**Background**

A regional horticultural agency lends machines to vegetable growers with large greenhouses. Tilling between crops is now done by walking behind petrol tillers, in heat, humidity and exhaust. The agency will tender for a driverless, battery-powered robot that tills the beds and drives itself between them. It expects to take 100 a year.

**Goals**

- Till at least 600 mm wide, measured over the outermost blades, and at least 80 mm deep.
- Carry the tool at least 100 mm above the bed when not tilling.
- Travel at 2 km/h or more, and turn on the spot on soft soil.
- Work for 1.5 hours on a charge, with 4.2 kW of installed drive power.
- Survive a blade jammed by a stone or buried pipe.
- Let growers change worn blades with hand tools.

**Constraints**

- Length at most 1.5 m with the tool in any position; width at most 900 mm, for the doorways; height at most 950 mm, for the irrigation lines.
- Mass at most 250 kg. Mean ground pressure at most 15 kPa, so that beds aren't compacted.
- Nominal 51.2 V, to suit the agency's chargers.
- Two satellite antennas of the agency's standard type, 152 mm across with a 5/8-11 UNC mount, at least 700 mm apart for heading.
- Air up to 40 °C, condensation, dust and dripping water. No hose washing.
- An emergency stop to ISO 13850 that stops every motion. People are kept out of the house while the robot tills.
- Points for towing and lashing.
- Delivered price at most €25,000.

The designer's answer:

**Standing on soft soil**

The ground pressure settles the running gear. At the 250 kg limit the weight is 2.45 kN, so 15 kPa needs 0.164 m² of contact. Four tyres would each need a patch of about 200 by 200 mm, which means large, very soft tyres that take much of the 900 mm width. Two stock rubber tracks 150 mm wide need only 545 mm of contact length. I put the front wheel and the idler 631 mm apart. At my estimate of 230 kg that gives 2,256 N / (2 × 0.150 × 0.631 m²) = 11.9 kPa.

Turning on the spot sizes the drives. With a friction of 0.7 and the tracks 630 mm apart, each track needs 0.7 × 2,256 × 0.631 / (4 × 0.63) = 395 N to skid round, plus some 170 N of rolling resistance. At a working radius of 105 mm that is 59 N·m per sprocket. A 2.4 N·m servo through a 40:1 worm reducer gives 2.4 × 40 × 0.72 = 69 N·m. At 66 r/min the robot travels at 2.6 km/h.

A worm wastes more than a quarter of the travel power. A coaxial planetary drive would waste less, but the motor alone is 165 mm long, and with a reducer of 100 mm or more it won't fit in the 198 mm between the middle and the drive plate. The worm lets the motors lie lengthwise in the nose, and it is a catalogue item, which suits the price.

The sprocket sits high, at 350 mm, so each track runs in a triangle. On the idler's axis, 105 mm up, the reducer's underside would lie 14 mm below the bed. Up here it is 231 mm above it.

The reducer shouldn't carry the sprocket's pull alone. A 25 mm shaft runs in a self-aligning roller bearing on a post outside the body, 44 mm from the sprocket's middle. The reducer holds the shaft 126 mm further in, and feels about a third of the pull. At the 139 N·m peak the shaft's torsion is 45 MPa, before the keyseat's notch; it is of 42CrMo4. The reducer slides onto this shaft and is clamped where the shaft holds it. Its spigot and screws have 2 mm of room in the drive plate, so the welded frame needs no boring there.

Six cast-iron wheels run on sealed bearings, without suspension. At 600 wheels a year a simple pattern pays, whereas turning one from solid would start with over 10 kg of steel. M10 rods push the idler back by 40 mm in an open slot, and by up to 12 more as the track wears.

**Digging, and stopping on a stone**

The tiller goes behind the tracks, so it breaks up most of their prints. The rotor is 700 mm wide and the tracks span 780, so 40 mm of print stays on each side. I considered a chain case at one end of the rotor. It would till without a gap, but would need a second leg to hold the far end. A single leg in the middle carries two short half rotors, at the cost of an untilled strip about 100 mm wide.

The tiller motor gives 8.5 N·m. A 5:1 planetary reducer and a 15-to-30-tooth chain bring that to about 78 N·m at 300 r/min after losses. A second chain, 15 to 15, runs in grease inside the leg. The motor sits high behind the leg, out of the soil.

For the jammed blade, a friction limiter on the upper shaft slips at 180 N·m, above the drive's 150 N·m peak. This sets the loads behind it:

- At the blade tips, 180 / 0.1635 m = 1.1 kN.
- In the leg chain, 180 / 0.0458 m = 3.9 kN, against a breaking load of 28.9 kN for 12B.
- In the rotor shaft, with the whole force on the outermost blade's tip, 1.1 kN × 0.292 m = 321 N·m where the hexagon begins. Its section modulus is about 1,420 mm³, so the bending stress is about 226 MPa. Quenched and tempered 42CrMo4 yields at about 750 MPa, so it takes that static load; torsion, the notch at the step and fatigue have still to be worked out.

The 24 blades each sit in a socket and are held by one M10 bolt. They are laser-cut from 42CrMo4, bent soft, then hardened and ground, which needs no forging dies.

The lift swings the head about a pivot 300 mm above the bed. At 7° down the blades dig 101 mm; at 33° up they clear the bed by 121 mm. At full depth they pass the tracks by 28 mm, and by about 17 when the idler has moved its last 12 mm for wear. Whether that is enough with stones and bent blades is to be tested; if not, the rotor must move back, which takes length from the hood.

The worst lift load is a jam at full depth, with the blade's tip behind the rotor and in line with the pivot: 1.1 kN × 0.515 m is 567 N·m, and the head's weight adds an estimated 130. The actuator's lever arm there is 115 mm, so it must hold about 6.1 kN. A jam at the bottom of the rotor needs only about 5 kN. I take a self-locking 6 kN unit, which has no margin in the worst position. A stronger one must replace it, sized together with its anchorage, pins and lever once the shock is worked out; it may be longer, slower and heavier.

**A tube frame under a thin coat**

A folded body that carried the loads would need heavy local plates at every drive and hinge. I weld a frame of 30 mm mild-steel box tube, with deeper sills, and hang a 1.5 mm steel shell on it. Most of the frame and the whole shell are sawn or laser-cut and folded. At 100 robots a year, press tools and moulds would work against the price.

The battery is 560 × 160 × 240 mm and an estimated 42 kg. It lies low between the reducers, 5 mm clear of their hollow output shafts on each side. A box-section bumper crosses the nose ahead of it.

The bumper covers just 165 to 195 mm above the bed. Something that strikes higher would meet thin sheet, with the battery 30 mm behind the nose's face. So a 6 mm plate of S355 stands on the bumper, as high as the battery, and two stubs tie it to the front uprights. At full speed 230 kg carry 60 J. As a beam between the stubs, 375 mm apart, the plate yields at 4 × 591 N·m / 0.375 m = 6.3 kN. It then gives way by some 15 mm, and the battery is 18 mm behind it. The tracks' push and a blow on the upper edge aren't in that sum. Both must be added, and the plate stiffened if it would reach the battery.

The electronics sit on a 6 mm aluminium shelf under the lid, which is their heat sink. If the drivers lose 5 % of 4.2 kW, that is 210 W; the fan's rated 64 m³/h would warm by about 10 K. A gutter behind the lid carries drips out through the sides. The shell stays open behind, where the fan's air comes in, and below, where it leaves.

The antennas stand on short posts, one on the lid and one on the rear roof, 810 mm apart. Taller posts would only use up the height limit.

A stop button on the nose alone would be out of reach for someone near the blades. Each rear flank has another, 630 mm above the bed. It sits ahead of the tiller motor's swing and at least 195 mm ahead of the blades, so nobody has to lean over the rotor. All three buttons are in series in both stop channels.

**Leads, assembly and service**

The tiller's three leads leave through glands and lie in a slack loop on the pivot tube, where the lift bends them least. The travel motors' leads rise through grommets in the shelf. The rear stop buttons' leads pass the bulkhead in glands and have plugs behind it, which are parted before the shell is lifted off.

The frame is welded and coated first. Then come wheels, floor, drive shafts, gear motors, battery and bulkhead. The tiller head is built on the bench and hung on two pins. The wired shelf follows, then the shell from above; its side slots pass over the drive shafts. Sprockets, tracks, half rotors and lid come last. For work inside the leg, the shell is lifted off first, as it covers the pivot pins' screws. The head then comes off by its two pivot pins, a clevis pin and its leads.

Four eyes under the sills serve for lashing and towing. Before a tow, the six screws come out of each sprocket, because the worms would hold the tracks. If the tiller is down, its actuator is unpinned and it is tied up.

**Against the brief**

- Tilling width and depth: met, 700 and 101 mm (at least 600 and 80).
- Tool raised: met, 121 mm (at least 100).
- Length: 1,355 mm with the tool up, 1,290 in work, without hood and edges. These may add 145 mm at most; to be checked in every position of the tool.
- Width: met, 801 mm over the track tensioners' lugs (at most 900).
- Height: met, 819 mm on a hard floor (at most 950).
- Mass: 230 kg by estimate, without the changes still due; to be weighed with them.
- Ground pressure: met, 11.9 kPa mean at that mass and 13.0 at 250 kg (at most 15).
- Speed: met, 2.6 km/h (at least 2). Turning on the spot: to be tested in wet soil.
- Voltage and drive power: met, 51.2 V and 2.7 + 2 × 0.75 = 4.2 kW.
- Running time: to be tested. The battery holds 51.2 × 104 = 5.3 kWh, which lasts 1.5 hours only at a mean draw up to 3.5 kW. At a steady 4.2 kW it lasts 1.27 hours. If the mean draw proves too high, the battery must grow: 1.5 hours at 4.2 kW take 6.3 kWh, or 123 Ah.
- Jammed blade: not met with this actuator, and to be tested with its successor. In the worst position the static load is about 6.1 kN on a 6 kN actuator, and shock comes on top.
- Blade change: met, one bolt each.
- Antennas: met, 810 mm apart (at least 700) on the required thread.
- Emergency stop: three buttons, on the nose and on both rear flanks. Two channels drop the power contactor, the lift's power, the brakes and the drivers' torque. The nose's button sits some 520 mm above the bed and must move up, as ISO 13850 recommends at least 600. Stopping time and conformity are to be tested.
- 40 °C, damp, dust and drips: to be tested.
- Towing and lashing: met, four eyes.
- Price: not shown; the robot must be costed against the €25,000 before release. Catalogue drives, stock tracks, and sawn and laser-cut steel serve it.

The weak spots stay open, and those that can hurt someone must go. The centre strip needs a second, offset pass; the agency has yet to be asked whether it accepts one. The rotor has no hood and the robot doesn't detect people, so safety rests on keeping them out. A hood must cover the rotor, and pressure-sensitive edges on hood and nose must trip both stop channels. Still to be worked out are the hood's shape and mounting, clear of the blades and the frame in every position of the tool, and how far the edges must yield while the robot stops.

The stronger actuator, the hood, the edges and the nose's higher stop button are not in the model that follows yet. All of them hold up its release.

design.py (build123d, millimetres) builds the pieces and their assembly, and ends with product, the parts list, where each made piece names the folder of its shop programs. Its other words: bodies: what moves as one, the first standing still; joins: how the copies of a body hold; joints: a tree, each at 0 in the pose drawn; loops: pins that close a linkage; couples: gears, screws, belts and cables; rolls: how it runs on the floor; cables: drawn only; order: each copy with the way it comes from, and how far; show: about six seconds of the product at work; along: threaded on before the wire is fixed; digs: goes into the ground; yearly: how many are made in a year; spec: the ratings, loads, sizes and flows of such a product; drives: what moves each axis; tools: tool points with their payload. Part 1 of 4:

FILE: design.py
"""Tracked electric greenhouse tilling robot. X runs rearward from the nose, Z up from the bed's surface, into which the treads sink; -Y is its left side.

It stands as at work, with its blades in the soil: the assembly's z = 0 is the floor of the furrow, and the bed's surface lies FURROW higher.
"""

import math

from build123d import *


def polar(radius, angle, about=(0, 0)):
    return (about[0] + radius * math.cos(math.radians(angle)), about[1] + radius * math.sin(math.radians(angle)))


def bearing_of(a, b):
    """Direction from a to b in the side view, degrees."""
    return math.degrees(math.atan2(b[1] - a[1], b[0] - a[0]))


def seen_from(origin, angle, point):
    """A point of the side view in a frame that stands at origin and is turned by angle."""
    return polar(math.dist(origin, point), bearing_of(origin, point) - angle)


FURROW = 56.3  # the lowest blade, below the bed's surface
LEFT, RIGHT = -1, 1
SIDES = (LEFT, RIGHT)
CLEAR = {3: 3.4, 4: 4.5, 5: 5.5, 6: 6.6, 8: 9, 10: 11, 16: 17}  # clearance holes
CLOSE_M10 = 10.5  # close clearance hole
WASHER_M8 = (16, 8.4, 1.6)  # ISO 7089
PITCH = {3: 0.5, 4: 0.7, 5: 0.8, 6: 1, 8: 1.25, 10: 1.5, 16: 2}  # ISO coarse threads
LEAD_IN = 0.5  # chamfer on seats and shaft ends
# Every screw in a tapped hole, rivet nut or clinch nut goes in with medium threadlocker, which is not drawn
VENT = 5  # in closed welded tubes
THIN_PLATE, PLATE, THICK_PLATE = 4, 6, 10

# Body shell
SKIN, SKIN_BEND = 1.5, 1.5  # sheet, inner bend radius
BODY_HALF = 220  # half width
SKIRT_Z, KNEE_Z, LID_Z, ROOF_Z = 163, 492, 621, 692
NOSE_ANGLE, RAMP_ANGLE = 60, 31
NOSE_SLOPE = 77  # along the nose, from the knee to the lid's seam
KNEE = (0, KNEE_Z)
SEAM_FRONT, SEAM_REAR = polar(NOSE_SLOPE, NOSE_ANGLE, KNEE), (494, 604)
SEAM_ANGLE = bearing_of(SEAM_FRONT, SEAM_REAR)
SEAM_GAP, SEAM_FLANGE, GASKET = 2, 20, 3  # the gasket, soft foam of 20 kPa, is squeezed by a third
LID_FRONT = ((LID_Z - KNEE_Z) / math.tan(math.radians(NOSE_ANGLE)), LID_Z)
LID_REAR_X, CHEEK_FOOT_X = 489, 483
RAMP_FOOT = (SEAM_REAR[0], LID_Z - SKIN - SEAM_GAP)
RAMP_TOP = (RAMP_FOOT[0] + (ROOF_Z - RAMP_FOOT[1]) / math.tan(math.radians(RAMP_ANGLE)), ROOF_Z)
TAIL_TOP, TAIL_FOOT, TAIL_RADIUS = (987, ROOF_Z), (975, SKIRT_Z), 90
TAIL_LIP = 28
GUTTER_X, GUTTER_BACK = (480, 510), 624  # inside, from and to; the top of its rear wall
GUTTER_Z = 598.5  # its floor, and the drain's notch in each side, which goes down to the foot of the seam's bend
LEDGE, LEDGE_HALF, CHEEK_ROOM = 26, 197, 0.6  # the gutter's ledge under the lid
LID_SCREW_Y, LID_SCREW_X, LID_SCREW_SLOPE = 177, 465, 96
LEDGE_SCREWS = [(LID_SCREW_X, k * LID_SCREW_Y / 3) for k in (-3, -1, 1, 3)]
LID_TAB = (55, 110)  # from, to along the nose
UPRIGHT_X, FIXING_Z = (92, 609, 868), (266, 418)
SHAFT_SLOT, KEY_HOLE = 40, 16  # the shell comes down over the drive shafts; holes over the reducer screws
STOP_SLOPE, STOP_HOLE = 33, 22.3  # IEC 60947-5-1 panel hole
REAR_STOP = (720, 630)  # x, z of the stop button on each rear flank
PANEL_UNIT_Y, PANEL_UNIT_Z, ISOLATOR_D, CHARGE_D = 135, 420, 52, 32  # isolator right, charge socket left
ANTENNA_X, ANTENNA_PLUG = (127, 937), 53
AERIAL_X, AERIAL_Y, AERIAL_THREAD = 885, 100, 6.35  # SMA bulkhead, 1/4-36
MAST_HEX, MAST_COLLAR, MAST_D, MAST_RISE, MAST_STUD, MAST_RELIEF = 20, 13, 13, 61, 16, 2.15
MAST_THREAD, MAST_PITCH, MAST_SCREWED, MAST_RUN_OUT = 15.875, 25.4 / 11, 19, 3.15  # 5/8-11 UNC, the survey standard
MAST_SEAT, MAST_SEAT_HEIGHT, MAST_PLATE = 19, 3, 80  # the shoulder under the antenna; the plate under the skin
COAX_HOLE = 8  # for a grommet
CLINCH_HOLE, RIVET_NUT_HOLE, RIVET_NUT_HEAD = 6.4, 7, 1

# Frame
TUBE, TUBE_WALL, TUBE_CORNER = 30, 2, 3
FRAME_OUT = BODY_HALF - SKIN - RIVET_NUT_HEAD
FRAME_IN, FRAME_Y = FRAME_OUT - TUBE, FRAME_OUT - TUBE / 2
RAIL_FROM, RAIL_TO = UPRIGHT_X[0] - TUBE / 2, UPRIGHT_X[2] + TUBE / 2
BEAM_TOP, SILL_HEIGHT, UPRIGHT_LENGTH = 155, 40, 255
DECK_Z = BEAM_TOP + SILL_HEIGHT
RAIL_Z = DECK_Z + UPRIGHT_LENGTH
MEMBER_WIDTH, MEMBER_HEIGHT, MEMBER_WALL = 50, 40, 3
MEMBER_X = (309, UPRIGHT_X[1])  # under the sprockets and under the middle uprights
RIB_HEIGHT, RIB_CORNER = 50, 8
BUMPER_X = 18  # right behind the nose, and ahead of battery and motors
SHIELD_X, SHIELD_SHOULDER, SHIELD_HALF, SHIELD_STUB_Z = BUMPER_X - TUBE / 2 + TUBE_CORNER, 185, 100, 360  # on the flat of the bumper's top
TOW_EYE_X, TOW_EYE_DROP, TOW_EYE, TOW_HOLE = (140, 820), 22, 44, 24
STRAP_X, STRAP_BOLT_Y = (UPRIGHT_X[0], 500), 94
DRIVE_PLATE_Y, DRIVE_PLATE_WIDTH, DRIVE_PLATE_FOOT, DRIVE_PLATE_HOLE, DRIVE_HOLE_DROP = 198, 150, 110, 70, 106
FLOOR, FLOOR_LIP = 1.5, 20
BATTERY_X, BATTERY_SIZE = 310, (560, 160, 240)
BATTERY_Z = DECK_Z + FLOOR
STRAP, STRAP_WIDTH, STRAP_REACH = 2, 30, 104
PAD, PAD_SQUEEZED, PAD_Y = 5, 3.5, 58  # foam between strap and battery
STRAP_HEIGHT = BATTERY_SIZE[2] + PAD_SQUEEZED
BULKHEAD_X, BULKHEAD_TOP = UPRIGHT_X[1] + TUBE / 2 + RIVET_NUT_HEAD, ROOF_Z - 4
GLANDS = {"power": (-108, 600, 20), "encoder": (-170, 600, 16), "thermal": (-140, 600, 16), "lift": (-30, 582, 16),
          "left_stop": (-180, REAR_STOP[1], 16), "right_stop": (180, REAR_STOP[1], 16)}  # y, z, thread
COAX_GROMMET, COAX_GROMMET_HOLE = (100, 655), 20  # y, z
FAN_AT, FAN, FAN_DEEP, FAN_FLANGE, FAN_BORE, FAN_HUB, FAN_PITCH, FILTER = (160, 570), 80, 25, 4, 76.4, 35, 71.5, 8  # y, z; axial fan 80 x 25
FAN_HOLES = [(i * FAN_PITCH / 2, j * FAN_PITCH / 2) for i in (-1, 1) for j in (-1, 1)]
SHELF, SHELF_X, SHELF_HALF, SHELF_SCREW_X = 6, (85, 590), 215, (125, 345, 565)
SHELF_Z = RAIL_Z + TUBE + RIVET_NUT_HEAD
SHELF_TOP = SHELF_Z + SHELF
RISER, RISER_HOLE = (135, 145), 30  # where the travel motors' cables come up

# Tracks
TRACK_Y, TRACK_WIDTH = 315, 150
TRACK_LINKS, TRACK_BAND, TRACK_CORD, TREAD, GUIDE_LUG, GUIDE_GAP = 34, 12, 9, 18, 28, 40  # the cord is 34 x 60 long round these wheels
SPROCKET_AT, FRONT_WHEEL_AT, MIDDLE_WHEEL_AT, IDLER_AT = (MEMBER_X[0], 350), (147, 110), (487, 105), (778, 105)
WHEELS_AT = (FRONT_WHEEL_AT, MIDDLE_WHEEL_AT, IDLER_AT)
IDLER_TRAVEL = 40
BEAM_WIDTH, BEAM_HEIGHT, BEAM_BEND = 115, 90, 4
BEAM_X, BEAM_WEB_X = (98, 803), (136, 777)  # the flanges and the top, from and to
BEAM_SLOT, WHEEL_SLOT, WHEEL_SLOT_LENGTH = 17.4, 44, 152
BEAM_IN = TRACK_Y - BEAM_WIDTH / 2
WHEEL_D, WHEEL_RIM, WHEEL_HOLE, WHEEL_HOLE_R, WHEEL_HOLES = 164, 10, 24, 51, 6
WHEEL_WIDTH, WHEEL_WEB, WHEEL_HUB, WHEEL_HUB_LENGTH, WHEEL_GRIP, WHEEL_SHOULDER = 36, 7, 62, 64, 11, 40
WHEEL_SEAT_TIGHT, AXLE_SEAT_FREE = 0.02, 0.02  # N7 for the outer rings, which turn; g6 for the inner rings, which the nuts clamp
WHEEL_BEARING, SEAL = (20, 47, 14), (30, 47, 7)  # 6204-2RS; DIN 3760 AS, in the wheels and the tiller's leg
AXLE_HALF, AXLE_COLLAR, AXLE_COLLAR_HALF, AXLE_SHANK, AXLE_THREAD = 81, 26, 10, 19.8, 16
AXLE_SEAT = AXLE_COLLAR_HALF + WHEEL_BEARING[2]
AXLE_WASHER = (37, 21, 3)  # ISO 7089 M20
AXLE_SHOULDER = BEAM_WIDTH / 2 + AXLE_WASHER[2] - 1.5  # it ends inside the washer, so that the nut clamps the flank
AXLE_FLATS, FLATS_FROM, FLATS_CUTTER = 17, 52, 12  # they hold the axle in its slot while the nuts are tightened
RELIEF_D, RELIEF = 13, 3.15  # behind M16 threads
FLANK_PLAY = 0.3  # a wheel slides into its beam with this much on each side, and the nuts draw the flanks in
SPACER_BORE, SPACER_NOSE, SPACER_LENGTH = 20, 1.5, BEAM_WIDTH / 2 - THIN_PLATE - AXLE_SEAT - FLANK_PLAY
LUG_X, LUG_HEIGHT, LUG_REACH, ROD_OFFSET, ROD_LENGTH = 662, 46, 28, 14, 150
YOKE_HEIGHT, YOKE_AHEAD, YOKE_BEHIND, YOKE_HOLE = 42, 26, 23, 20.5
SPROCKET_TEETH, SPROCKET_ROOT, SPROCKET_TIP, TOOTH_FOOT, TOOTH_TOP, SPROCKET_TURN = 11, 96, 109, 24, 15, 55
SPROCKET_WINDOW, SPOKE, TOOTH_TURN = (39, 70), 27, -86  # window radii; a tooth's direction
SPROCKET_THICK = 15
HUB_FLANGE, HUB_FLANGE_THICK, HUB_BOSS, HUB_SCREW_R, HUB_SCREWS = 74, 10, 42, 29, 6
SHAFT_BEARING, SHAFT_CLIP = (25, 52, 18), (55, 2.15)  # 22205, which aligns itself, packed with grease between two seals; DIN 472 groove
SHAFT_D, SHAFT_FIT, SHAFT_SEAT = SHAFT_BEARING[0], SHAFT_BEARING[0] - 0.04, SHAFT_BEARING[0] + 0.01  # nominal, a sliding fit, k6
RING_D, RING_BORE, RING = 32, 25.05, 13
KEY_WIDTH, KEY_HEIGHT, KEY_SINK, KEY_TOP = 8, 7, 4, 3.3  # DIN 6885
POST_Y, POST_DEPTH, POST_SHORT, POST_VENT = 227, 30, 25, 20
HOUSING_D, HOUSING_Y, HOUSING_BORE, DRIVE_BEARING_Y = 70, (224, 292), 45, 262
INNER_SEAL, OUTER_SEAL = (RING_D, HOUSING_BORE, 7), (RING_D, SHAFT_BEARING[1], 7)  # DIN 3760 AS
HUB_Y = (DRIVE_BEARING_Y + SHAFT_BEARING[2] + RING, TRACK_Y + SPROCKET_THICK / 2 + HUB_FLANGE_THICK)
DRIVE_SHAFT_Y, DRIVE_SHAFT_D, DRIVE_COLLAR_Y = (95, 352), 27.96, 222
DRIVE_KEYS = ((145, 50), (313, 32))  # y, length
WORM_BOLT_R, WORM_SPIGOT, WORM_FACE, WORM_DROP, WORM_INPUT, WORM_BORE, WORM_RATIO = 57.5, 95, 53, 75, 115, 28, 40  # NMRV 075
WORM_Y = DRIVE_PLATE_Y - WORM_FACE
WORM_FLOAT = 2  # spigot and screws have this much room in the plate: the shaft lines the reducer up, and the screws clamp it there
WORM_SCREWS = (0, 45, 90, 135, 180, 225, 315)  # the post covers the eighth hole
TRAVEL_MOTOR = dict(frame=80, length=145, notch=15, bolt_r=45, screw=6, spigot=70, cover=56)
MOTOR_SHAFT, MOTOR_SHAFT_LENGTH, MOTOR_FLANGE, MOTOR_COVER = 19, 35, 10, 20

# Tiller
ROTOR_AT, LEG_ANGLE, PRIMARY_ANGLE, STAND_ANGLE = (1106, 96), 123, 12, -45
# ISO 606 12B-1 and 10B-1. teeth and inside (the case's radii): at the driven and the driving wheel; shoe: its place along the slack strand
LEG_CHAIN = dict(pitch=19.05, roller=12.07, inner=11.68, width=19.3, plate=16.1, tooth=11.1, links=52, teeth=(15, 15), centres=351.8, inside=(60, 60), shoe=140)
PRIMARY_CHAIN = dict(pitch=15.875, roller=10.16, inner=9.65, width=19, plate=14.7, tooth=9.1, links=48, teeth=(30, 15), centres=197.6, inside=(90, 50), shoe=97)
LEG_LENGTH, PRIMARY_LENGTH = LEG_CHAIN["centres"], PRIMARY_CHAIN["centres"]
LAYSHAFT_AT = polar(LEG_LENGTH, LEG_ANGLE, ROTOR_AT)
MOTOR_AT = polar(PRIMARY_LENGTH, PRIMARY_ANGLE, LAYSHAFT_AT)
LEG_WHEEL = dict(bore=30, hub=69, length=35, screw=23)
MOTOR_WHEEL = dict(bore=25, hub=57, length=30, screw=19.5)
LIMITER, LIMITER_LENGTH, LIMITER_SEAT, LIMITER_BUSH, LIMITER_SCREW, LIMITER_Y = 88, 52, 19, 58, 8, 96
SHOE_LENGTH, SHOE_WIDTH, SHOE_THICK, SHOE_R, SHOE_GAP = 60, 44, 18, 150, 2
SHOE_SCREW, SHOE_HEAD, SHOE_RELIEF, SHOE_BOSS, SHOE_BOSS_LENGTH = 75, (14, 7), (7.8, 2.65), 20, 16  # M10; it has 45 to go, which takes up 2 % of wear
SHOE_SOCKET, SHOE_DOG, SHOE_GROOVE = (7, 10), (6.9, 9), (5.2, 4.15)  # the screw's grooved point turns freely in the socket
SHOE_PIN, SHOE_PIN_AT = (4, 20), (4.8, -SHOE_DOG[1] / 2)  # ISO 13337; it lies in the groove and keeps the shoe on the screw
LEG_INSIDE, LEG_BAND, LEG_EDGE, LEG_HALF, BAND_SEAM = LEG_CHAIN["inside"][0], 3, 66, 23, 0.4
LEG_GASKET, GASKET_GAP = 1.5, 1.2  # the cover is drawn down on the bosses, which squeezes it by a fifth
BOSS_LENGTH, BAND_WIDTH, LEG_OUT = 2 * LEG_HALF, 2 * LEG_HALF - GASKET_GAP, LEG_HALF + THIN_PLATE
SHIM = (16, 10.1, 1)  # DIN 988; arms and brackets stand this far off the leg, and the shims are picked to fill the gap
BOLT_BOSS, SCREW_BOSS, LEG_BOLT_S, LEG_SCREW_S, NIPPLE_S = 24, 14, ((147, 285), (175, 285)), 76, 220
BOLT_OFFSET, SCREW_OFFSET = (LEG_INSIDE + LEG_BAND + d / 2 for d in (BOLT_BOSS, SCREW_BOSS))
LEG_BOLTS = [(s, n * BOLT_OFFSET) for n, places in zip((-1, 1), LEG_BOLT_S) for s in places]  # two behind for the motor stand, two in front for the arms
LEG_SCREWS = [(LEG_LENGTH + SCREW_OFFSET, 0), *[(s, n * SCREW_OFFSET) for s in (0, LEG_SCREW_S, LEG_LENGTH) for n in (-1, 1)]]
DOWEL, DOWEL_LENGTH, DOWEL_FIT, DOWEL_S = 8, 20, 0.02, 35  # ISO 2338, tight in the boss and free in the cover
LEG_DOWELS = [(DOWEL_S, SCREW_OFFSET), (LEG_LENGTH - DOWEL_S, -SCREW_OFFSET)]
LEG_BEARING, LEG_SEAT, SHAFT_COLLAR, LEG_RING = (30, 62, 16), 30.01, 36, (38, 30.2)  # 6206-2RS, k6
CARTRIDGE_D, CARTRIDGE_SPIGOT, CARTRIDGE_SHOULDER, END_PLAY = 76, 70, 55, 0.25  # the play lies behind each bearing
CARTRIDGE_NOSE, NOSE_D, NOSE_LENGTH = 13, 60, 9  # beyond the bearing; the step that the wrap cup covers
LAY_BEARING_Y, LEG_WHEEL_Y, LEG_KEY, LIMITER_KEY = 60, 14, LEG_WHEEL["length"], 50
PRIMARY_Y = LIMITER_Y + LIMITER_SEAT + PRIMARY_CHAIN["tooth"] / 2
ROTOR_TUBE, ROTOR_BORE, ROTOR_Y = 32, 24, (58, 330)  # across flats
ROTOR_SHAFT_HALF, ROTOR_SHAFT_END, CROSS_BOLT_Y, CROSS_BOLT_HOLE = 140, ROTOR_BORE - 0.1, 115, 8.5  # the hexagon drives, the bolt only keeps the tube on
CUP_D, CUP_WALL, CUP_DEPTH = 69, 3, 9.5
STATION_Y, STATION_TURN, BLADES_A_STATION = (320, 240, 160, 80), 29, 3
SOCKET_WIDTH, SOCKET_THICK, SOCKET_WALL, SOCKET_R, BLADE_BOLT_R = 35, 12, 3.2, (10.5, 63), 47
SADDLE_RELIEF, SADDLE_RELIEF_R = 8, 15  # clears the hexagon's corner
BLADE, BLADE_SHANK, BLADE_ROOT, BLADE_CENTRE, BLADE_SWEEP, BLADE_WIDTH = 5, 28, 20, (58, -68), 82, 38
BLADE_BEND, BLADE_BEND_ANGLE, BLADE_TIP, TIP_TAPER, BEVEL_ANGLE, BEVEL_LAND, BEVEL_FROM = 20, 50, 26, 25, 22, 1, 65
TILLER_MOTOR = dict(frame=110, length=170, notch=18, bolt_r=65, screw=8, spigot=95, cover=66)
PLANET_Y, PLANET_FLANGE, PLANET_SPIGOT, PLANET_BOLT_R, PLANET_RATIO = (-20, 85), 120, 110, 65, 5  # PLF 120
PLANET_SHAFT, PLANET_KEY = 55, (114, 40)  # the shaft's length; the key's y and length
STAND, STAND_NEAR = 8, -60  # thickness; y of the near edge
STAND_V, STAND_U, STAND_WINDOW = -64, (-66, 146), (4, 77)  # across and along the slanted plate, from the motor's axis
STAND_UNDER = STAND_V - STAND
BRACKET = [(-62, STAND_UNDER), (-62, -122), (-48, -142), (112, -182), (132, -160), (132, STAND_UNDER)]
BRACKET_WINDOW = [(STAND_WINDOW[0], STAND_UNDER), (STAND_WINDOW[0], -124), (68, -141), (STAND_WINDOW[1], -133), (STAND_WINDOW[1], STAND_UNDER)]
MOTOR_PLATE = [(-62, STAND_V), (124, STAND_V), (112, 26), (66, 68), (-58, 75)]
GUSSET_U, GUSSET_LENGTH, GUSSET_HEIGHT, GUSSET_TOE, GUSSET_SNIPE = 78, 119, 116, 8, 8  # it stands behind the reducer and ends over the near bracket
GUARD_BACK, GUARD_DEEP, GUARD_POSTS, GUARD_HOLE = 2, 60, ((102, -26), (135, -20)), 36
GUARD_GASKET, GUARD_GAP = (-6, 2.5), 2  # from the band's inner face; its foam is squeezed to this gap
GUARD_Y = PLANET_Y[1] + PLATE + GUARD_BACK

# Lift
PIVOT_AT, ANCHOR_AT, LEVER, LEVER_ANGLE, LEVER_Y = (820, 300), (650, 510), 170, 24, -80
LIFT_RANGE = (-7, 33)  # degrees down and up
LEVER_KNEE = (145, -25)  # the lever is cranked to meet the rod square
LEVER_AT = polar(LEVER, LEVER_ANGLE, PIVOT_AT)
PIVOT_TUBE, PIVOT_WALL, PIVOT_BUSH, BUSH_FLANGE = 35, 6, (18, 24, 18), (30, 3)
BUSH_TIGHT = 0.04  # r7 in a reamed H7
PIVOT_HALF = FRAME_IN - THICK_PLATE - 0.5 - BUSH_FLANGE[1]
PIN_D, PIN_LENGTH, PIN_FLANGE, PIN_FLANGE_THICK, PIN_SCREW_R = PIVOT_BUSH[0] - 0.04, 32, 48, 6, 17.5
STOP_R, STOP_HEAD, STOP_OVERRUN = 42, 16, 1.5
ACTUATOR_IN, ACTUATOR_STROKE, ACTUATOR_EYE, ACTUATOR_ROD, ACTUATOR_HOLE = 270, 100, 26.8, 25, 10.2
CLEVIS_SLOT = PLATE + 0.5
ACTUATOR_OUT = math.dist(ANCHOR_AT, LEVER_AT) - ACTUATOR_IN

# Units on the shelf: place, then length, width and height, then each plug as (x, y, diameter)
UNIT_FLANGE, UNIT_EAR, PLUG_HEIGHT = 3, 12, 12
TRAVEL_DRIVER = dict(at=(260, 140), size=(150, 90, 36), holes=4, plugs=dict(supply=(48, 0, 20), bus=(16, 0, 12), encoder=(-16, 0, 12), motor=(-46, 0, 20)))
TILLER_DRIVER = dict(at=(500, -125), size=(170, 120, 50), holes=4, plugs=dict(supply=(-50, -20, 24), bus=(-50, 30, 12), motor=(35, 17, 24), encoder=(45, -45, 12), thermal=(45, -15, 12)))
CONVERTER = dict(at=(130, -60), size=(76, 100, 32), holes=2, plugs=dict(plus=(10, 36, 9), minus=(10, 20, 9), output=(0, -28, 14)))
FUSE = dict(at=(130, 62), size=(64, 100, 30), holes=2, plugs=dict(battery=(0, -30, 18), load=(0, 34, 18)))
CONTACTOR = dict(at=(212, 40), size=(80, 56, 48), holes=2, plugs=dict(supply=(-14, 10, 18), load=(14, 10, 18), coil=(14, -16, 10), converter=(-14, -16, 9)))
BUSBAR = dict(at=(292, 0), size=(70, 150, 30), holes=2, plugs=dict(plus=(0, 58, 18), right=(0, 32, 18), minus=(0, 5, 18), tiller=(0, -24, 22), left=(0, -56, 18), converter=(-16, -41, 9)))
COMPUTER = dict(at=(410, 135), size=(120, 96, 38), holes=4, plugs=dict(board=(-30, -25, 12), receiver=(30, 28, 12), modem=(30, 0, 12), inertial=(30, -28, 12)))
RECEIVER = dict(at=(532, 145), size=(104, 76, 30), holes=2, plugs=dict(data=(-22, 0, 12), front=(0, -22, 10), rear=(22, 0, 10)))
MODEM = dict(at=(532, 58), size=(104, 70, 26), holes=2, plugs=dict(data=(-24, 0, 12), radio=(20, -18, 9), cellular=(20, 18, 9)))
INERTIAL = dict(at=(532, -20), size=(70, 44, 22), holes=2, plugs=dict(data=(0, 0, 12)))
SHELF_UNITS = [dict(TRAVEL_DRIVER, at=(TRAVEL_DRIVER["at"][0], side * TRAVEL_DRIVER["at"][1])) for side in SIDES] + [TILLER_DRIVER, CONVERTER, FUSE, CONTACTOR, BUSBAR, COMPUTER, RECEIVER, MODEM, INERTIAL]
BOARD_AT, BOARD_SIZE, BOARD, BOARD_INSET, STANDOFF = (402, 10), (130, 110), 1.6, 5, 10
BOARD_HOLES = [(i * (BOARD_SIZE[0] / 2 - BOARD_INSET), j * (BOARD_SIZE[1] / 2 - BOARD_INSET)) for i in (-1, 1) for j in (-1, 1)]
BOARD_PLUGS = dict(supply=(-43, -46), left_bus=(-21, -48), tiller_bus=(3, -48), lift=(36, -40), left_brake=(-58, -24), stop=(-58, -2), contactor=(-58, 27),
                   right_brake=(-42, 48), right_bus=(-18, 48), computer=(14, 48), fan=(58, 24), left_stop=(58, -24), right_stop=(58, 2))
BATTERY_PLUGS = dict(plus=(-262, 48, 20), minus=(-262, -48, 20), charge=(-245, -15, 14))

UP = (Align.CENTER, Align.CENTER, Align.MIN)
DOWN = (Align.CENTER, Align.CENTER, Align.MAX)


# ---------------------------------------------------------------- sketches that several pieces share

def outline(points, plane=Plane.XY, radius=0):
    """A polygon, with all corners rounded if a radius is given."""
    turning = sum(a[0] * b[1] - b[0] * a[1] for a, b in zip(points, [*points[1:], points[0]]))
    with BuildSketch(plane) as sketch:
        Polygon(*(points if turning > 0 else points[::-1]), align=None)
        if radius:
            fillet(sketch.vertices(), radius)
    return sketch.sketch


def half_section(*points):
    """(radius, z) round the half section of a turned piece."""
    return outline(points, Plane.XZ)


def corner(sketch, point):
    return sketch.vertices().sort_by_distance((*point, 0))[0]


def bent_strip(points, thick, radius, plane):
    """Section of a folded sheet: points run along one face, the metal lies to their right."""
    ways = [bearing_of(a, b) for a, b in zip(points, points[1:])]
    turns = [0, *[(b - a + 180) % 360 - 180 for a, b in zip(ways, ways[1:])], 0]
    back = [polar(thick / math.cos(math.radians(turn / 2)), way + turn / 2 - 90, p) for p, way, turn in zip(points, [ways[0], *ways], turns)]
    with BuildSketch(plane) as strip:
        add(outline([*back, *points[::-1]]))
        for p, q, turn in list(zip(points, back, turns))[1:-1]:
            inner, outer = (p, q) if turn > 0 else (q, p)
            fillet(corner(strip, inner), radius)
            fillet(corner(strip, outer), radius + thick)
    return strip.sketch


def box_section(width, height, wall, radius=TUBE_CORNER):
    with BuildSketch() as section:
        RectangleRounded(width, height, radius)
        RectangleRounded(width - 2 * wall, height - 2 * wall, radius - wall, mode=Mode.SUBTRACT) if radius > wall else Rectangle(width - 2 * wall, height - 2 * wall, mode=Mode.SUBTRACT)
    return section.sketch


def wrap(circles):
    """The taut line round circles (centre, radius) that are listed anticlockwise: for each its arc as (centre, radius, from, to)."""
    leave = [bearing_of(a, b) - 90 + math.degrees(math.asin((r - s) / math.dist(a, b))) for (a, r), (b, s) in zip(circles, [*circles[1:], circles[0]])]
    return [(centre, r, start, start + (end - start) % 360) for (centre, r), start, end in zip(circles, [leave[-1], *leave], leave)]


def hull(circles, plane=Plane.XY):
    arcs = wrap(circles)
    with BuildSketch(plane) as sketch:
        with BuildLine():
            for (centre, r, start, end), (next_centre, next_r, next_start, _) in zip(arcs, [*arcs[1:], arcs[0]]):
                CenterArc(centre, r, start, end - start)
                Line(polar(r, end, centre), polar(next_r, next_start, next_centre))
        make_face()
    return sketch.sketch


def keyseat(diameter, middle, length):
    """DIN 6885 form A seat in a shaft along z, open toward +x."""
    with BuildSketch(Plane.YZ.offset(diameter / 2 - KEY_SINK)) as seat:
        with Locations((0, middle)):
            SlotOverall(length, KEY_WIDTH, rotation=90)
    return seat.sketch


def keyed_bore(diameter, width=KEY_WIDTH, top=KEY_TOP):
    with BuildSketch() as bore:
        Circle(diameter / 2)
        Rectangle(diameter / 2 + top, width, align=(Align.MIN, Align.CENTER))
    return bore.sketch


def hex_section(across, turn=0):
    """A corner lies at the angle turn."""
    with BuildSketch() as section:
        RegularPolygon(across / 2, 6, major_radius=False, rotation=turn)
    return section.sketch


def threaded_end(shoulder, tip):
    """Half section of an M16 end with its relief, from the shoulder to the axis."""
    r = AXLE_THREAD / 2
    return [(RELIEF_D / 2, shoulder), (RELIEF_D / 2, shoulder + RELIEF), (r, shoulder + RELIEF), (r, tip - 1.5), (r - 1.5, tip), (2, tip), (0, tip - 2)]


def unit_holes(unit):
    x, y = (unit["size"][0] - UNIT_EAR) / 2, unit["size"][1] / 2 - UNIT_EAR
    return [(i * x, j * y) for i in (-1, 1) for j in (-1, 1)] if unit["holes"] == 4 else [(-x, 0), (x, 0)]


UNIT_SCREWS = [(unit["at"][0] + x, unit["at"][1] + y) for unit in SHELF_UNITS for x, y in unit_holes(unit)]
NOSE_PLANE = Plane((0, 0, KNEE_Z), x_dir=(math.cos(math.radians(NOSE_ANGLE)), 0, math.sin(math.radians(NOSE_ANGLE))), z_dir=(-math.sin(math.radians(NOSE_ANGLE)), 0, math.cos(math.radians(NOSE_ANGLE))))
SEAM_PLANE = Plane((SEAM_FRONT[0], 0, SEAM_FRONT[1]), x_dir=(math.cos(math.radians(SEAM_ANGLE)), 0, math.sin(math.radians(SEAM_ANGLE))), z_dir=(-math.sin(math.radians(SEAM_ANGLE)), 0, math.cos(math.radians(SEAM_ANGLE))))
SEAM_RUN = (10, math.dist(SEAM_FRONT, SEAM_REAR) - 17)  # the flanges along the seam, from the nose to the gutter


# ---------------------------------------------------------------- frame

def make_sill():
    with BuildPart() as sill:
        extrude(box_section(TUBE, SILL_HEIGHT, TUBE_WALL), RAIL_TO - RAIL_FROM)
    return sill.part


def make_top_rail():
    with BuildPart() as rail:
        extrude(box_section(TUBE, TUBE, TUBE_WALL), RAIL_TO - RAIL_FROM)
        with Locations(*[Location((0, TUBE / 2, x - RAIL_FROM), (-90, 0, 0)) for x in SHELF_SCREW_X]):
            Hole(RIVET_NUT_HOLE / 2, 2 * TUBE_WALL)
    return rail.part


def make_upright():
    with BuildPart() as upright:
        extrude(box_section(TUBE, TUBE, TUBE_WALL), UPRIGHT_LENGTH)
        with Locations(*[Location((0, TUBE / 2, z - DECK_Z), (-90, 0, 0)) for z in FIXING_Z]):
            Hole(RIVET_NUT_HOLE / 2, 2 * TUBE_WALL)
    return upright.part


def tube_across(wall, radius, hole, depth):
    with BuildPart() as tube:
        extrude(box_section(TUBE, TUBE, wall, radius), FRAME_IN, both=True)
        with Locations(*[Location((0, TUBE / 2, side * STRAP_BOLT_Y), (-90, 0, 0)) for side in SIDES]):
            Hole(hole / 2, depth)
    return tube.part


def make_cross_tube():
    """The holes take the bulkhead's rivet nuts; in the rear tube they are vents."""
    return tube_across(TUBE_WALL, TUBE_CORNER, RIVET_NUT_HOLE, 2 * TUBE_WALL)


def make_anchor_tube():
    """Thick-walled, for the actuator's 6 kN."""
    return tube_across(MEMBER_WALL, 2 * MEMBER_WALL, RIVET_NUT_HOLE, 2 * MEMBER_WALL)


def make_battery_bearer():
    """Tapped bosses go right through it, so that the straps' screws clamp solid metal."""
    return tube_across(TUBE_WALL, TUBE_CORNER, SCREW_BOSS, TUBE + 1)


def make_bumper():
    with BuildPart() as bumper:
        extrude(box_section(TUBE, TUBE, TUBE_WALL), FRAME_OUT, both=True)
    return bumper.part


def make_bumper_stub():
    with BuildPart() as stub:
        extrude(box_section(TUBE, TUBE, TUBE_WALL), RAIL_FROM - BUMPER_X - TUBE / 2)
    return stub.part


def make_shield_stub():
    with BuildPart() as stub:
        extrude(box_section(TUBE, TUBE, TUBE_WALL), RAIL_FROM - SHIELD_X - PLATE)
        with Locations(Location((0, -TUBE / 2, TUBE), (90, 0, 0))):
            Hole(VENT / 2, 2 * TUBE_WALL)
    return stub.part


def make_battery_shield():
    """Stands on the bumper, as high as the battery; its shoulders stay below the isolator and the charge socket."""
    with BuildPart() as shield:
        with BuildSketch():
            Rectangle(2 * FRAME_OUT, SHIELD_SHOULDER, align=(Align.CENTER, Align.MIN))
            Rectangle(2 * SHIELD_HALF, FLOOR + BATTERY_SIZE[2], align=(Align.CENTER, Align.MIN))
        extrude(amount=PLATE)
    return shield.part


def make_tow_eye():
    """For towing and lashing; it is lapped on the sill's inner face."""
    # A dead robot is towed with the six screws out of each sprocket, which then turns on its hub, and the actuator's rod unpinned and the tiller tied up
    with BuildPart() as eye:
        with BuildSketch():
            Circle(TOW_EYE / 2)
            Rectangle(TOW_EYE, TOW_EYE_DROP + TUBE, align=(Align.CENTER, Align.MIN))
            Circle(TOW_HOLE / 2, mode=Mode.SUBTRACT)
        extrude(amount=PLATE)
    return eye.part


def make_cross_member():
    with BuildPart() as member:
        extrude(box_section(MEMBER_WIDTH, MEMBER_HEIGHT, MEMBER_WALL, 2 * MEMBER_WALL), BEAM_IN, both=True)
        with Locations(Location((0, -MEMBER_HEIGHT / 2, 0), (90, 0, 0))):
            Hole(VENT / 2, 2 * MEMBER_WALL)
    return member.part


def make_drive_post():
    axis = SPROCKET_AT[1] - BEAM_TOP
    with BuildPart() as post:
        extrude(box_section(MEMBER_WIDTH, POST_DEPTH, MEMBER_WALL, 2 * MEMBER_WALL), axis - POST_SHORT)
        with Locations(Location((0, 0, axis), (90, 0, 0))):
            Hole(HOUSING_D / 2, POST_DEPTH)  # saddle for the bearing housing
        with Locations(Location((0, POST_DEPTH / 2, POST_VENT), (-90, 0, 0))):
            Hole(VENT / 2, 2 * MEMBER_WALL)
    return post.part


def make_drive_housing():
    length, seat = HOUSING_Y[1] - HOUSING_Y[0], DRIVE_BEARING_Y - HOUSING_Y[0]
    r, clip = SHAFT_BEARING[1] / 2, seat + SHAFT_BEARING[2]
    with BuildPart() as housing:
        revolve(half_section((HOUSING_BORE / 2 + 1, 0), (HOUSING_D / 2, 0), (HOUSING_D / 2, length - 1), (HOUSING_D / 2 - 1, length), (r + 1, length), (r, length - 1), (r, seat),
                             (HOUSING_BORE / 2, seat), (HOUSING_BORE / 2, 1)), Axis.Z)
        with Locations((0, 0, clip)):
            Cylinder(SHAFT_CLIP[0] / 2, SHAFT_CLIP[1], align=UP, mode=Mode.SUBTRACT)
    return housing.part


def make_drive_plate():
    low, high, wide, foot = DECK_Z - SPROCKET_AT[1], RAIL_Z - SPROCKET_AT[1], DRIVE_PLATE_WIDTH / 2, DRIVE_PLATE_FOOT / 2
    with BuildPart() as plate:
        with BuildSketch():
            Polygon((-foot, low), (foot, low), (wide, -40), (wide, 40), (foot, high), (-foot, high), (-wide, 40), (-wide, -40), align=None)
            Circle((WORM_SPIGOT + WORM_FLOAT) / 2, mode=Mode.SUBTRACT)
            with Locations((0, -DRIVE_HOLE_DROP)):
                Circle(DRIVE_PLATE_HOLE / 2, mode=Mode.SUBTRACT)
            with Locations(*[polar(WORM_BOLT_R, angle) for angle in WORM_SCREWS]):
                Circle((8 + WORM_FLOAT) / 2, mode=Mode.SUBTRACT)
        extrude(amount=PLATE)
    return plate.part


def make_hitch_plate():
    edge = RAIL_TO - 5 - PIVOT_AT[0]
    with BuildPart() as plate:
        with BuildSketch():
            add(outline([(-STOP_R - 16, -18), (edge - 25, -62), (edge, -62), (edge, 62), (edge - 25, 62), (-STOP_R - 16, 18)], radius=5))
            Circle(PIVOT_BUSH[0] / 2, mode=Mode.SUBTRACT)
            with PolarLocations(PIN_SCREW_R, 3):
                Circle(6 / 2, mode=Mode.SUBTRACT)  # M6
            with Locations((-STOP_R, 0)):
                Circle(10 / 2, mode=Mode.SUBTRACT)  # M10
        extrude(amount=THICK_PLATE)
    return plate.part


def make_anchor_tab():
    rear, top = UPRIGHT_X[1] + TUBE / 2 - ANCHOR_AT[0], RAIL_Z + TUBE - ANCHOR_AT[1]
    with BuildPart() as tab:
        with BuildSketch():
            add(hull([((0, 0), 11), ((rear - 22, top + 2), 4), ((rear + 2, top - 22), 4)]))
            with Locations((rear, top)):
                Rectangle(2 * TUBE, 2 * TUBE, align=Align.MAX, mode=Mode.SUBTRACT)  # sits over the cross tube's corner
            Circle(ACTUATOR_HOLE / 2, mode=Mode.SUBTRACT)
        extrude(amount=PLATE)
    return tab.part


def make_floor():
    end = BATTERY_SIZE[0] / 2 + 1.5 + FLOOR
    with BuildPart() as floor:
        extrude(bent_strip([(end, FLOOR_LIP), (end, 0), (-end, 0), (-end, FLOOR_LIP)], FLOOR, FLOOR, Plane.XZ), FRAME_IN - 1, both=True)
        with Locations(*[(x - BATTERY_X, side * STRAP_BOLT_Y, FLOOR) for x in STRAP_X for side in SIDES]):
            Hole(CLEAR[6] / 2)
    return floor.part


def make_battery_strap():
    wall, top = BATTERY_SIZE[1] / 2 + 0.5, STRAP_HEIGHT
    with BuildPart() as strap:
        extrude(bent_strip([(STRAP_REACH, 0), (wall, 0), (wall, top), (-wall, top), (-wall, 0), (-STRAP_REACH, 0)], STRAP, STRAP, Plane.YZ), STRAP_WIDTH / 2, both=True)
        with Locations(*[(0, side * STRAP_BOLT_Y, STRAP) for side in SIDES]):
            Hole(CLEAR[6] / 2, 2 * STRAP)
    return strap.part


def make_battery_pad():
    with BuildPart() as pad:
        Box(STRAP_WIDTH, STRAP_WIDTH, PAD, align=UP)
    return pad.part


BULKHEAD_SCREWS = [(side * STRAP_BOLT_Y, z) for z in (DECK_Z - TUBE / 2, RAIL_Z + TUBE / 2) for side in SIDES]


def make_bulkhead():
    narrow, wide, low, step = FRAME_IN - 1, BODY_HALF - 4, DECK_Z - TUBE, RAIL_Z + TUBE + 2
    with BuildPart() as bulkhead:
        with BuildSketch():
            add(outline([(-narrow, low), (narrow, low), (narrow, step), (wide, step), (wide, BULKHEAD_TOP), (-wide, BULKHEAD_TOP), (-wide, step), (-narrow, step)], radius=2))
            with Locations(*BULKHEAD_SCREWS):
                Circle(CLEAR[5] / 2, mode=Mode.SUBTRACT)
            with Locations((LEVER_Y, RAIL_Z + 37)):
                RectangleRounded(PLATE + 8, 76, 2, mode=Mode.SUBTRACT)  # round the anchor tab and its welds
            for y, z, thread in GLANDS.values():
                with Locations((y, z)):
                    Circle(thread / 2 + 0.2, mode=Mode.SUBTRACT)
            with Locations(COAX_GROMMET):
                Circle(COAX_GROMMET_HOLE / 2, mode=Mode.SUBTRACT)
            with Locations(FAN_AT):
                Circle(FAN_BORE / 2, mode=Mode.SUBTRACT)
                with Locations(*FAN_HOLES):
                    Circle(CLEAR[4] / 2, mode=Mode.SUBTRACT)
        extrude(amount=SKIN)
    return bulkhead.part


SHELF_SCREWS = [(x, side * FRAME_Y) for side in SIDES for x in SHELF_SCREW_X]
STANDOFFS = [(BOARD_AT[0] + x, BOARD_AT[1] + y) for x, y in BOARD_HOLES]


def make_shelf():
    with BuildPart() as shelf:
        with BuildSketch():
            with Locations((sum(SHELF_X) / 2, 0)):
                RectangleRounded(SHELF_X[1] - SHELF_X[0], 2 * SHELF_HALF, 10)
            with Locations(BOARD_AT):
                RectangleRounded(BOARD_SIZE[0] - 34, BOARD_SIZE[1] - 20, 10, mode=Mode.SUBTRACT)  # air under the board
            with Locations(*[(RISER[0], side * RISER[1]) for side in SIDES]):
                Circle(RISER_HOLE / 2, mode=Mode.SUBTRACT)
            with Locations(*SHELF_SCREWS):
                Circle(CLEAR[6] / 2, mode=Mode.SUBTRACT)  # M5, with room for the weldment's tolerance
            with Locations(*UNIT_SCREWS):
                Circle(4 / 2, mode=Mode.SUBTRACT)  # M4
            with Locations(*STANDOFFS):
                Circle(3 / 2, mode=Mode.SUBTRACT)  # M3
        extrude(amount=SHELF)
    return shelf.part


def make_control_board():
    with BuildPart() as board:
        with BuildSketch():
            Rectangle(*BOARD_SIZE)
            with Locations(*BOARD_HOLES):
                Circle(3.2 / 2, mode=Mode.SUBTRACT)
        extrude(amount=BOARD)
    return board.part


# ---------------------------------------------------------------- track units

def make_track_beam():
    half, low, square = BEAM_WIDTH / 2, BEAM_TOP - BEAM_HEIGHT, BEAM_TOP - BEAM_BEND - THIN_PLATE - 1
    nose, tail, front = *BEAM_X, FRONT_WHEEL_AT
    with BuildSketch() as slot:  # the axle slides in on its flats
        Circle(AXLE_SHANK / 2 + 0.1)
        Rectangle(100, BEAM_HEIGHT, align=(Align.MIN, Align.CENTER))
        Rectangle(200, BEAM_SLOT, mode=Mode.INTERSECT)
    with BuildPart() as beam:
        extrude(bent_strip([(-half, low), (-half, BEAM_TOP), (half, BEAM_TOP), (half, low)], THIN_PLATE, BEAM_BEND, Plane.YZ.offset(nose - 2)), tail - nose + 4, dir=(1, 0, 0))
        with BuildSketch(Plane.XZ) as flank:
            with BuildLine():
                Polyline((nose, front[1] - 12), (nose, front[1] + 12))
                RadiusArc((nose, front[1] + 12), (BEAM_WEB_X[0], square), 46)
                Polyline((BEAM_WEB_X[0], square), (BEAM_WEB_X[0], BEAM_TOP + 1), (BEAM_WEB_X[1], BEAM_TOP + 1), (BEAM_WEB_X[1], square))
                RadiusArc((BEAM_WEB_X[1], square), (tail, square - 20), 28)
                Polyline((tail, square - 20), (tail, low), (front[0], low))
                RadiusArc((front[0], low), (nose, front[1] - 12), 53)
            make_face()
            for (x, z), way in ((front, 180), (MIDDLE_WHEEL_AT, 270), ((IDLER_AT[0] - IDLER_TRAVEL, IDLER_AT[1]), 0)):
                with Locations(Location((x, z), way)):
                    add(slot.sketch, mode=Mode.SUBTRACT)
        extrude(amount=BEAM_WIDTH, both=True, mode=Mode.INTERSECT)
        with BuildSketch(Plane.XY.offset(BEAM_TOP)):
            with Locations((front[0], 0), (MIDDLE_WHEEL_AT[0], 0), (IDLER_AT[0] - IDLER_TRAVEL, 0)):
                RectangleRounded(WHEEL_SLOT_LENGTH, WHEEL_SLOT, 4)  # the wheels stand through the top
        extrude(amount=-THIN_PLATE, mode=Mode.SUBTRACT)
    return beam.part


def make_beam_rib():
    """Stands in the channel behind a cross member, and ties the flank to the top."""
    with BuildPart() as rib:
        with BuildSketch() as face:
            Rectangle(BEAM_WIDTH - 2 * THIN_PLATE, RIB_HEIGHT, align=(Align.CENTER, Align.MAX))
            chamfer(face.vertices().group_by(Axis.Y)[-1], RIB_CORNER)
        extrude(amount=THIN_PLATE)
    return rib.part


def wheel_section(stock=0):
    """Half section of the cast wheel, with 2 degrees of draft from its middle plane; stock lies on the faces that are turned."""
    rim, hub, web, lean = WHEEL_D / 2 - WHEEL_RIM, WHEEL_HUB / 2 + 2, WHEEL_WEB / 2, math.tan(math.radians(2))
    end, side = WHEEL_HUB_LENGTH / 2 + stock, WHEEL_WIDTH / 2
    upper = [(0, end), (hub, end), (hub + lean * (end - web), web), (rim - lean * (side - web), web), (rim, side), (WHEEL_D / 2 + stock, side)]
    with BuildSketch(Plane.XZ) as section:
        add(outline([*upper, *([(WHEEL_D / 2 + stock + lean * side, 0)] if stock else []), *[(r, -z) for r, z in upper[::-1]]]))
        for (r, z), radius in zip(upper[2:5], (3, 3, 2)):
            fillet([corner(section, (r, z)), corner(section, (r, -z))], radius)
    return section.sketch


def wheel_holes():
    """The cast holes in the web, drafted both ways."""
    with BuildPart() as holes:
        with PolarLocations(WHEEL_HOLE_R, WHEEL_HOLES):
            Cone(WHEEL_HOLE / 2, WHEEL_HOLE / 2 + 0.3, WHEEL_WEB, align=UP)
            Cone(WHEEL_HOLE / 2 + 0.3, WHEEL_HOLE / 2, WHEEL_WEB, align=DOWN)
    return holes.part


def make_wheel():
    """A bearing and then a seal are pressed in from each side."""
    end, r = WHEEL_HUB_LENGTH / 2, (WHEEL_BEARING[1] - WHEEL_SEAT_TIGHT) / 2
    bore = [(WHEEL_SHOULDER / 2, AXLE_COLLAR_HALF), (r, AXLE_COLLAR_HALF), (r, end - 1), (r + 1, end), (0, end)]
    with BuildPart() as wheel:
        revolve(wheel_section(), Axis.Z)
        add(wheel_holes(), mode=Mode.SUBTRACT)
        revolve(half_section(*bore, *[(x, -z) for x, z in bore[::-1]]), Axis.Z, mode=Mode.SUBTRACT)
        revolve(half_section((WHEEL_HUB / 2, -end), (WHEEL_HUB / 2 + 4, -end), (WHEEL_HUB / 2 + 4, WHEEL_GRIP - end), (WHEEL_HUB / 2, WHEEL_GRIP - end)), Axis.Z, mode=Mode.SUBTRACT)  # turned land for the chuck
    return wheel.part


def make_axle():
    seat, shank = (WHEEL_BEARING[0] - AXLE_SEAT_FREE) / 2, AXLE_SHANK / 2
    half = [(AXLE_COLLAR / 2, AXLE_COLLAR_HALF), (seat, AXLE_COLLAR_HALF), (seat, AXLE_SEAT), (shank, AXLE_SEAT + 1), (shank, AXLE_SHOULDER), *threaded_end(AXLE_SHOULDER, AXLE_HALF)]
    with BuildPart() as axle:
        revolve(half_section(*half, *[(r, -z) for r, z in half[::-1]]), Axis.Z)
        with BuildSketch(Plane.YZ):
            with GridLocations(AXLE_FLATS + FLATS_CUTTER, FLATS_FROM + AXLE_HALF, 2, 2):
                SlotCenterToCenter(AXLE_HALF - FLATS_FROM, FLATS_CUTTER, rotation=90)
        extrude(amount=AXLE_COLLAR, both=True, mode=Mode.SUBTRACT)
    return axle.part


def sleeve(outside, bore, length):
    with BuildPart() as part:
        Cylinder(outside / 2, length, align=UP)
        Hole(bore / 2)
    return part.part


def make_axle_spacer():
    """The wheel's seal runs on it; the chamfers lead it into the seal and into the beam."""
    with BuildPart() as spacer:
        add(sleeve(SEAL[0], SPACER_BORE, SPACER_LENGTH))
        chamfer(spacer.edges().filter_by(GeomType.CIRCLE).group_by(SortBy.RADIUS)[-1], SPACER_NOSE)
    return spacer.part


def tension_block(height, hole):
    with BuildPart() as block:
        with BuildSketch() as face:
            with Locations((-ROD_OFFSET, 0)):
                Rectangle(LUG_REACH, height, align=(Align.MIN, Align.CENTER))
            fillet(face.vertices().group_by(Axis.X)[-1], 4)
            Circle(hole / 2, mode=Mode.SUBTRACT)
        extrude(amount=THICK_PLATE)
    return block.part


def make_tension_lug():
    return tension_block(LUG_HEIGHT, CLEAR[10])


def make_yoke_block():
    return tension_block(YOKE_HEIGHT, 10)  # M10


def make_yoke_plate():
    with BuildSketch() as flatted_hole:
        Circle(YOKE_HOLE / 2)
        Rectangle(2 * YOKE_HOLE, BEAM_SLOT, mode=Mode.INTERSECT)
    with BuildPart() as plate:
        with BuildSketch() as face:
            with Locations((-YOKE_AHEAD, 0)):
                Rectangle(YOKE_AHEAD + YOKE_BEHIND, YOKE_HEIGHT, align=(Align.MIN, Align.CENTER))
            fillet(face.vertices().group_by(Axis.X)[-1], 3)
            add(flatted_hole.sketch, mode=Mode.SUBTRACT)
        extrude(amount=THIN_PLATE)
    return plate.part


def make_sprocket():
    with BuildSketch() as tooth:
        Polygon((SPROCKET_ROOT - 2, -TOOTH_FOOT / 2), (SPROCKET_TIP, -TOOTH_TOP / 2), (SPROCKET_TIP, TOOTH_TOP / 2), (SPROCKET_ROOT - 2, TOOTH_FOOT / 2), align=None)
        fillet(tooth.vertices().group_by(Axis.X)[-1], 4)
    with BuildSketch() as windows:
        Circle(SPROCKET_WINDOW[1])
        Circle(SPROCKET_WINDOW[0], mode=Mode.SUBTRACT)
        with PolarLocations(0, 2, angular_range=180):
            Rectangle(2 * SPROCKET_ROOT, SPOKE, mode=Mode.SUBTRACT)
        fillet(windows.vertices(), 8)
    with BuildPart() as sprocket:
        with BuildSketch():
            Circle(SPROCKET_ROOT)
            with PolarLocations(0, SPROCKET_TEETH, TOOTH_TURN - SPROCKET_TURN):
                add(tooth.sketch)
            add(windows.sketch, mode=Mode.SUBTRACT)
            Circle(HUB_BOSS / 2, mode=Mode.SUBTRACT)
            with PolarLocations(HUB_SCREW_R, HUB_SCREWS, 30):
                Circle(8 / 2, mode=Mode.SUBTRACT)  # M8
        extrude(amount=SPROCKET_THICK)
        chamfer(sprocket.edges().filter_by(GeomType.CIRCLE).filter_by(lambda edge: abs(edge.radius - HUB_BOSS / 2) < 0.01).sort_by(Axis.Z)[-1], LEAD_IN)
    return sprocket.part


HUB_LENGTH, HUB_PILOT = HUB_Y[1] - HUB_Y[0], HUB_BOSS - 0.04


def make_sprocket_hub():
    boss, bore, flange, under = HUB_PILOT / 2, SHAFT_D / 2, HUB_FLANGE / 2, HUB_LENGTH - HUB_FLANGE_THICK
    with BuildPart() as hub:
        revolve(half_section((bore + LEAD_IN, 0), (boss - 1, 0), (boss, 1), (boss, under), (flange, under), (flange, HUB_LENGTH), (bore, HUB_LENGTH), (bore, LEAD_IN)), Axis.Z)
        extrude(keyed_bore(SHAFT_D), HUB_LENGTH, mode=Mode.SUBTRACT)
        with Locations((0, 0, HUB_LENGTH)):
            with PolarLocations(HUB_SCREW_R, HUB_SCREWS, 30):
                Hole(CLEAR[8] / 2, HUB_FLANGE_THICK)
    return hub.part


def make_drive_shaft():
    """z is the distance from the robot's middle. The collar carries the inner seal, and backs the bearing against the hub's nut."""
    start, r, seat = DRIVE_SHAFT_Y[0], DRIVE_SHAFT_D / 2, DRIVE_BEARING_Y + SHAFT_BEARING[2]
    with BuildPart() as shaft:
        revolve(half_section((0, start + 2), (2, start), (r - 1, start), (r, start + 1), (r, DRIVE_COLLAR_Y - 5), (RING_D / 2, DRIVE_COLLAR_Y), (RING_D / 2, DRIVE_BEARING_Y),
                             (SHAFT_SEAT / 2, DRIVE_BEARING_Y), (SHAFT_SEAT / 2, seat), (SHAFT_FIT / 2, seat + 1), (SHAFT_FIT / 2, HUB_Y[1] - 1), *threaded_end(HUB_Y[1] - 1, DRIVE_SHAFT_Y[1])), Axis.Z)
        for diameter, (middle, length) in zip((WORM_BORE, SHAFT_D), DRIVE_KEYS):
            extrude(keyseat(diameter, middle, length), KEY_HEIGHT, mode=Mode.SUBTRACT)
    return shaft.part


def make_spacer_ring():
    """The outer seal runs on it."""
    with BuildPart() as ring:
        add(sleeve(RING_D, RING_BORE, RING))
        chamfer(ring.edges().filter_by(GeomType.CIRCLE).group_by(SortBy.RADIUS)[-1].sort_by(Axis.Z)[-1], 1)
    return ring.part

# ---------------------------------------------------------------- body shell and lid

def seam_flange(way):
    """The inward flange along the lid's seam on the left: under the seam (way -1) or over it (+1)."""
    face, out = SEAM_GAP * (way > 0), -BODY_HALF
    points = [(out + SEAM_FLANGE, face), (out, face), (out, face + way * 6)]
    section = Plane(SEAM_PLANE.from_local_coords((SEAM_RUN[0], 0, 0)), x_dir=(0, 1, 0), z_dir=SEAM_PLANE.x_dir)
    with BuildPart() as flange:
        extrude(bent_strip(points[::way], SKIN, SKIN_BEND, section), SEAM_RUN[1] - SEAM_RUN[0], dir=SEAM_PLANE.x_dir)
    return flange.part


def off_seam(along, above):
    return polar(above, SEAM_ANGLE + 90, polar(along, SEAM_ANGLE, SEAM_FRONT))


def on_nose(above):
    """Where a line that far above the seam meets the nose's slope."""
    return polar(above / math.sin(math.radians(NOSE_ANGLE - SEAM_ANGLE)), NOSE_ANGLE, SEAM_FRONT)


def make_left_side():
    fold = -SKIN_BEND - SKIN
    drain = [(SEAM_REAR[0], GUTTER_Z), (off_seam(SEAM_RUN[1], fold)[0], GUTTER_Z), off_seam(SEAM_RUN[1], fold)]
    with BuildPart() as side:
        with BuildSketch(Plane.XZ.offset(BODY_HALF - SKIN)) as panel:
            Polygon((0, SKIRT_Z), TAIL_FOOT, TAIL_TOP, RAMP_TOP, RAMP_FOOT, *drain, on_nose(fold), KNEE, align=None)
            fillet(corner(panel, TAIL_FOOT), TAIL_RADIUS)
            fillet([corner(panel, p) for p in ((0, SKIRT_Z), KNEE, RAMP_TOP, TAIL_TOP)], SKIN + SKIN_BEND)
            with Locations((SPROCKET_AT[0], SKIRT_Z)):
                SlotCenterToCenter(2 * (SPROCKET_AT[1] - SKIRT_Z), SHAFT_SLOT, rotation=90, mode=Mode.SUBTRACT)
            with Locations(*[polar(WORM_BOLT_R, angle, SPROCKET_AT) for angle in WORM_SCREWS]):
                Circle(KEY_HOLE / 2, mode=Mode.SUBTRACT)
            with Locations(REAR_STOP):
                Circle(STOP_HOLE / 2, mode=Mode.SUBTRACT)
            with Locations(*[(x, z) for x in UPRIGHT_X for z in FIXING_Z]):
                Circle(6 / 2, mode=Mode.SUBTRACT)
        extrude(amount=SKIN)
        add(seam_flange(-1))
    return side.part


def make_right_side():
    with BuildPart() as side:
        add(mirror(make_left_side(), Plane.XZ, mode=Mode.PRIVATE))
    return side.part


def make_nose():
    with BuildPart() as nose:
        extrude(bent_strip([(0, SKIRT_Z + SKIN + SKIN_BEND), KNEE, SEAM_FRONT], SKIN, SKIN_BEND, Plane.XZ), BODY_HALF - SKIN, both=True)
        with Locations(NOSE_PLANE * Pos(STOP_SLOPE, 0)):
            Hole(STOP_HOLE / 2, 2 * SKIN)
        for side, diameter in ((LEFT, CHARGE_D), (RIGHT, ISOLATOR_D)):
            with Locations(Location((0, side * PANEL_UNIT_Y, PANEL_UNIT_Z), (0, -90, 0))):
                Hole(diameter / 2 + 0.25, 2 * SKIN)
    return nose.part


def make_lid_tab():
    with BuildPart() as tab:
        with BuildSketch():
            with Locations((sum(LID_TAB) / 2, 0)):
                RectangleRounded(LID_TAB[1] - LID_TAB[0], 2 * (LEDGE_HALF - 7), 4)
            with Locations(*[(LID_SCREW_SLOPE, side * LID_SCREW_Y) for side in SIDES]):
                Circle(CLINCH_HOLE / 2, mode=Mode.SUBTRACT)
        extrude(amount=SKIN)
    return tab.part


def make_rear_cover():
    lip = polar(TAIL_LIP, bearing_of(TAIL_TOP, TAIL_FOOT), TAIL_TOP)
    with BuildPart() as cover:
        extrude(bent_strip([RAMP_FOOT, RAMP_TOP, TAIL_TOP, lip], SKIN, SKIN_BEND, Plane.XZ), BODY_HALF - SKIN, both=True)
        with Locations((ANTENNA_X[1], 0, ROOF_Z)):
            Hole(CLOSE_M10 / 2, 2 * SKIN)
        with Locations((ANTENNA_X[1] - ANTENNA_PLUG, 0, ROOF_Z)):
            Hole(COAX_HOLE / 2, 2 * SKIN)
        with Locations(*[(AERIAL_X, side * AERIAL_Y, ROOF_Z) for side in SIDES]):
            Hole(CLEAR[6] / 2, 2 * SKIN)
    return cover.part


def make_gutter():
    """Welded tight between the sides: it takes what runs off ramp and lid, and spills it outside through their notches. The lid is screwed to its ledge."""
    (front, rear), ledge, half = GUTTER_X, RAMP_FOOT[1], BODY_HALF - SKIN
    with BuildPart() as gutter:
        extrude(bent_strip([(front - LEDGE, ledge), (front, ledge), (front, GUTTER_Z), (rear, GUTTER_Z), (rear, GUTTER_BACK)], SKIN, SKIN_BEND, Plane.XZ), half, both=True)
        for y, z in ((LEDGE_HALF, ledge - SKIN - SKIN_BEND - 1), (half - CHEEK_ROOM, SEAM_REAR[1])):  # the lid's flanges pass the ledge, its cheeks the wall
            with Locations(*[(front + 1, side * (y + LEDGE / 2), z) for side in SIDES]):
                Box(2 * LEDGE, LEDGE, LEDGE, align=(Align.MAX, Align.CENTER, Align.MIN), mode=Mode.SUBTRACT)
        with Locations(*[(x, y, ledge) for x, y in LEDGE_SCREWS]):
            Hole(CLINCH_HOLE / 2, 2 * SKIN)
    return gutter.part


def make_lid_top():
    with BuildPart() as lid:
        extrude(bent_strip([on_nose(SEAM_GAP), LID_FRONT, (LID_REAR_X, LID_Z)], SKIN, SKIN_BEND, Plane.XZ), BODY_HALF - SKIN, both=True)
        with Locations(*[NOSE_PLANE * Pos(LID_SCREW_SLOPE, side * LID_SCREW_Y) for side in SIDES], *[Pos(x, y, LID_Z) for x, y in LEDGE_SCREWS]):
            Hole(6 / 2, 2 * SKIN)
        with Locations((ANTENNA_X[0], 0, LID_Z)):
            Hole(CLOSE_M10 / 2, 2 * SKIN)
        with Locations((ANTENNA_X[0] + ANTENNA_PLUG, 0, LID_Z)):
            Hole(COAX_HOLE / 2, 2 * SKIN)
    return lid.part


def make_left_cheek():
    fold = SEAM_GAP + SKIN_BEND + SKIN
    rear = (CHEEK_FOOT_X - off_seam(0, fold)[0]) / math.cos(math.radians(SEAM_ANGLE))
    with BuildPart() as cheek:
        with BuildSketch(Plane.XZ.offset(BODY_HALF - SKIN)) as wedge:
            Polygon(on_nose(fold), off_seam(rear, fold), (LID_REAR_X, LID_Z), LID_FRONT, align=None)
            fillet(corner(wedge, LID_FRONT), SKIN + SKIN_BEND)
        extrude(amount=SKIN)
        add(seam_flange(1))
    return cheek.part
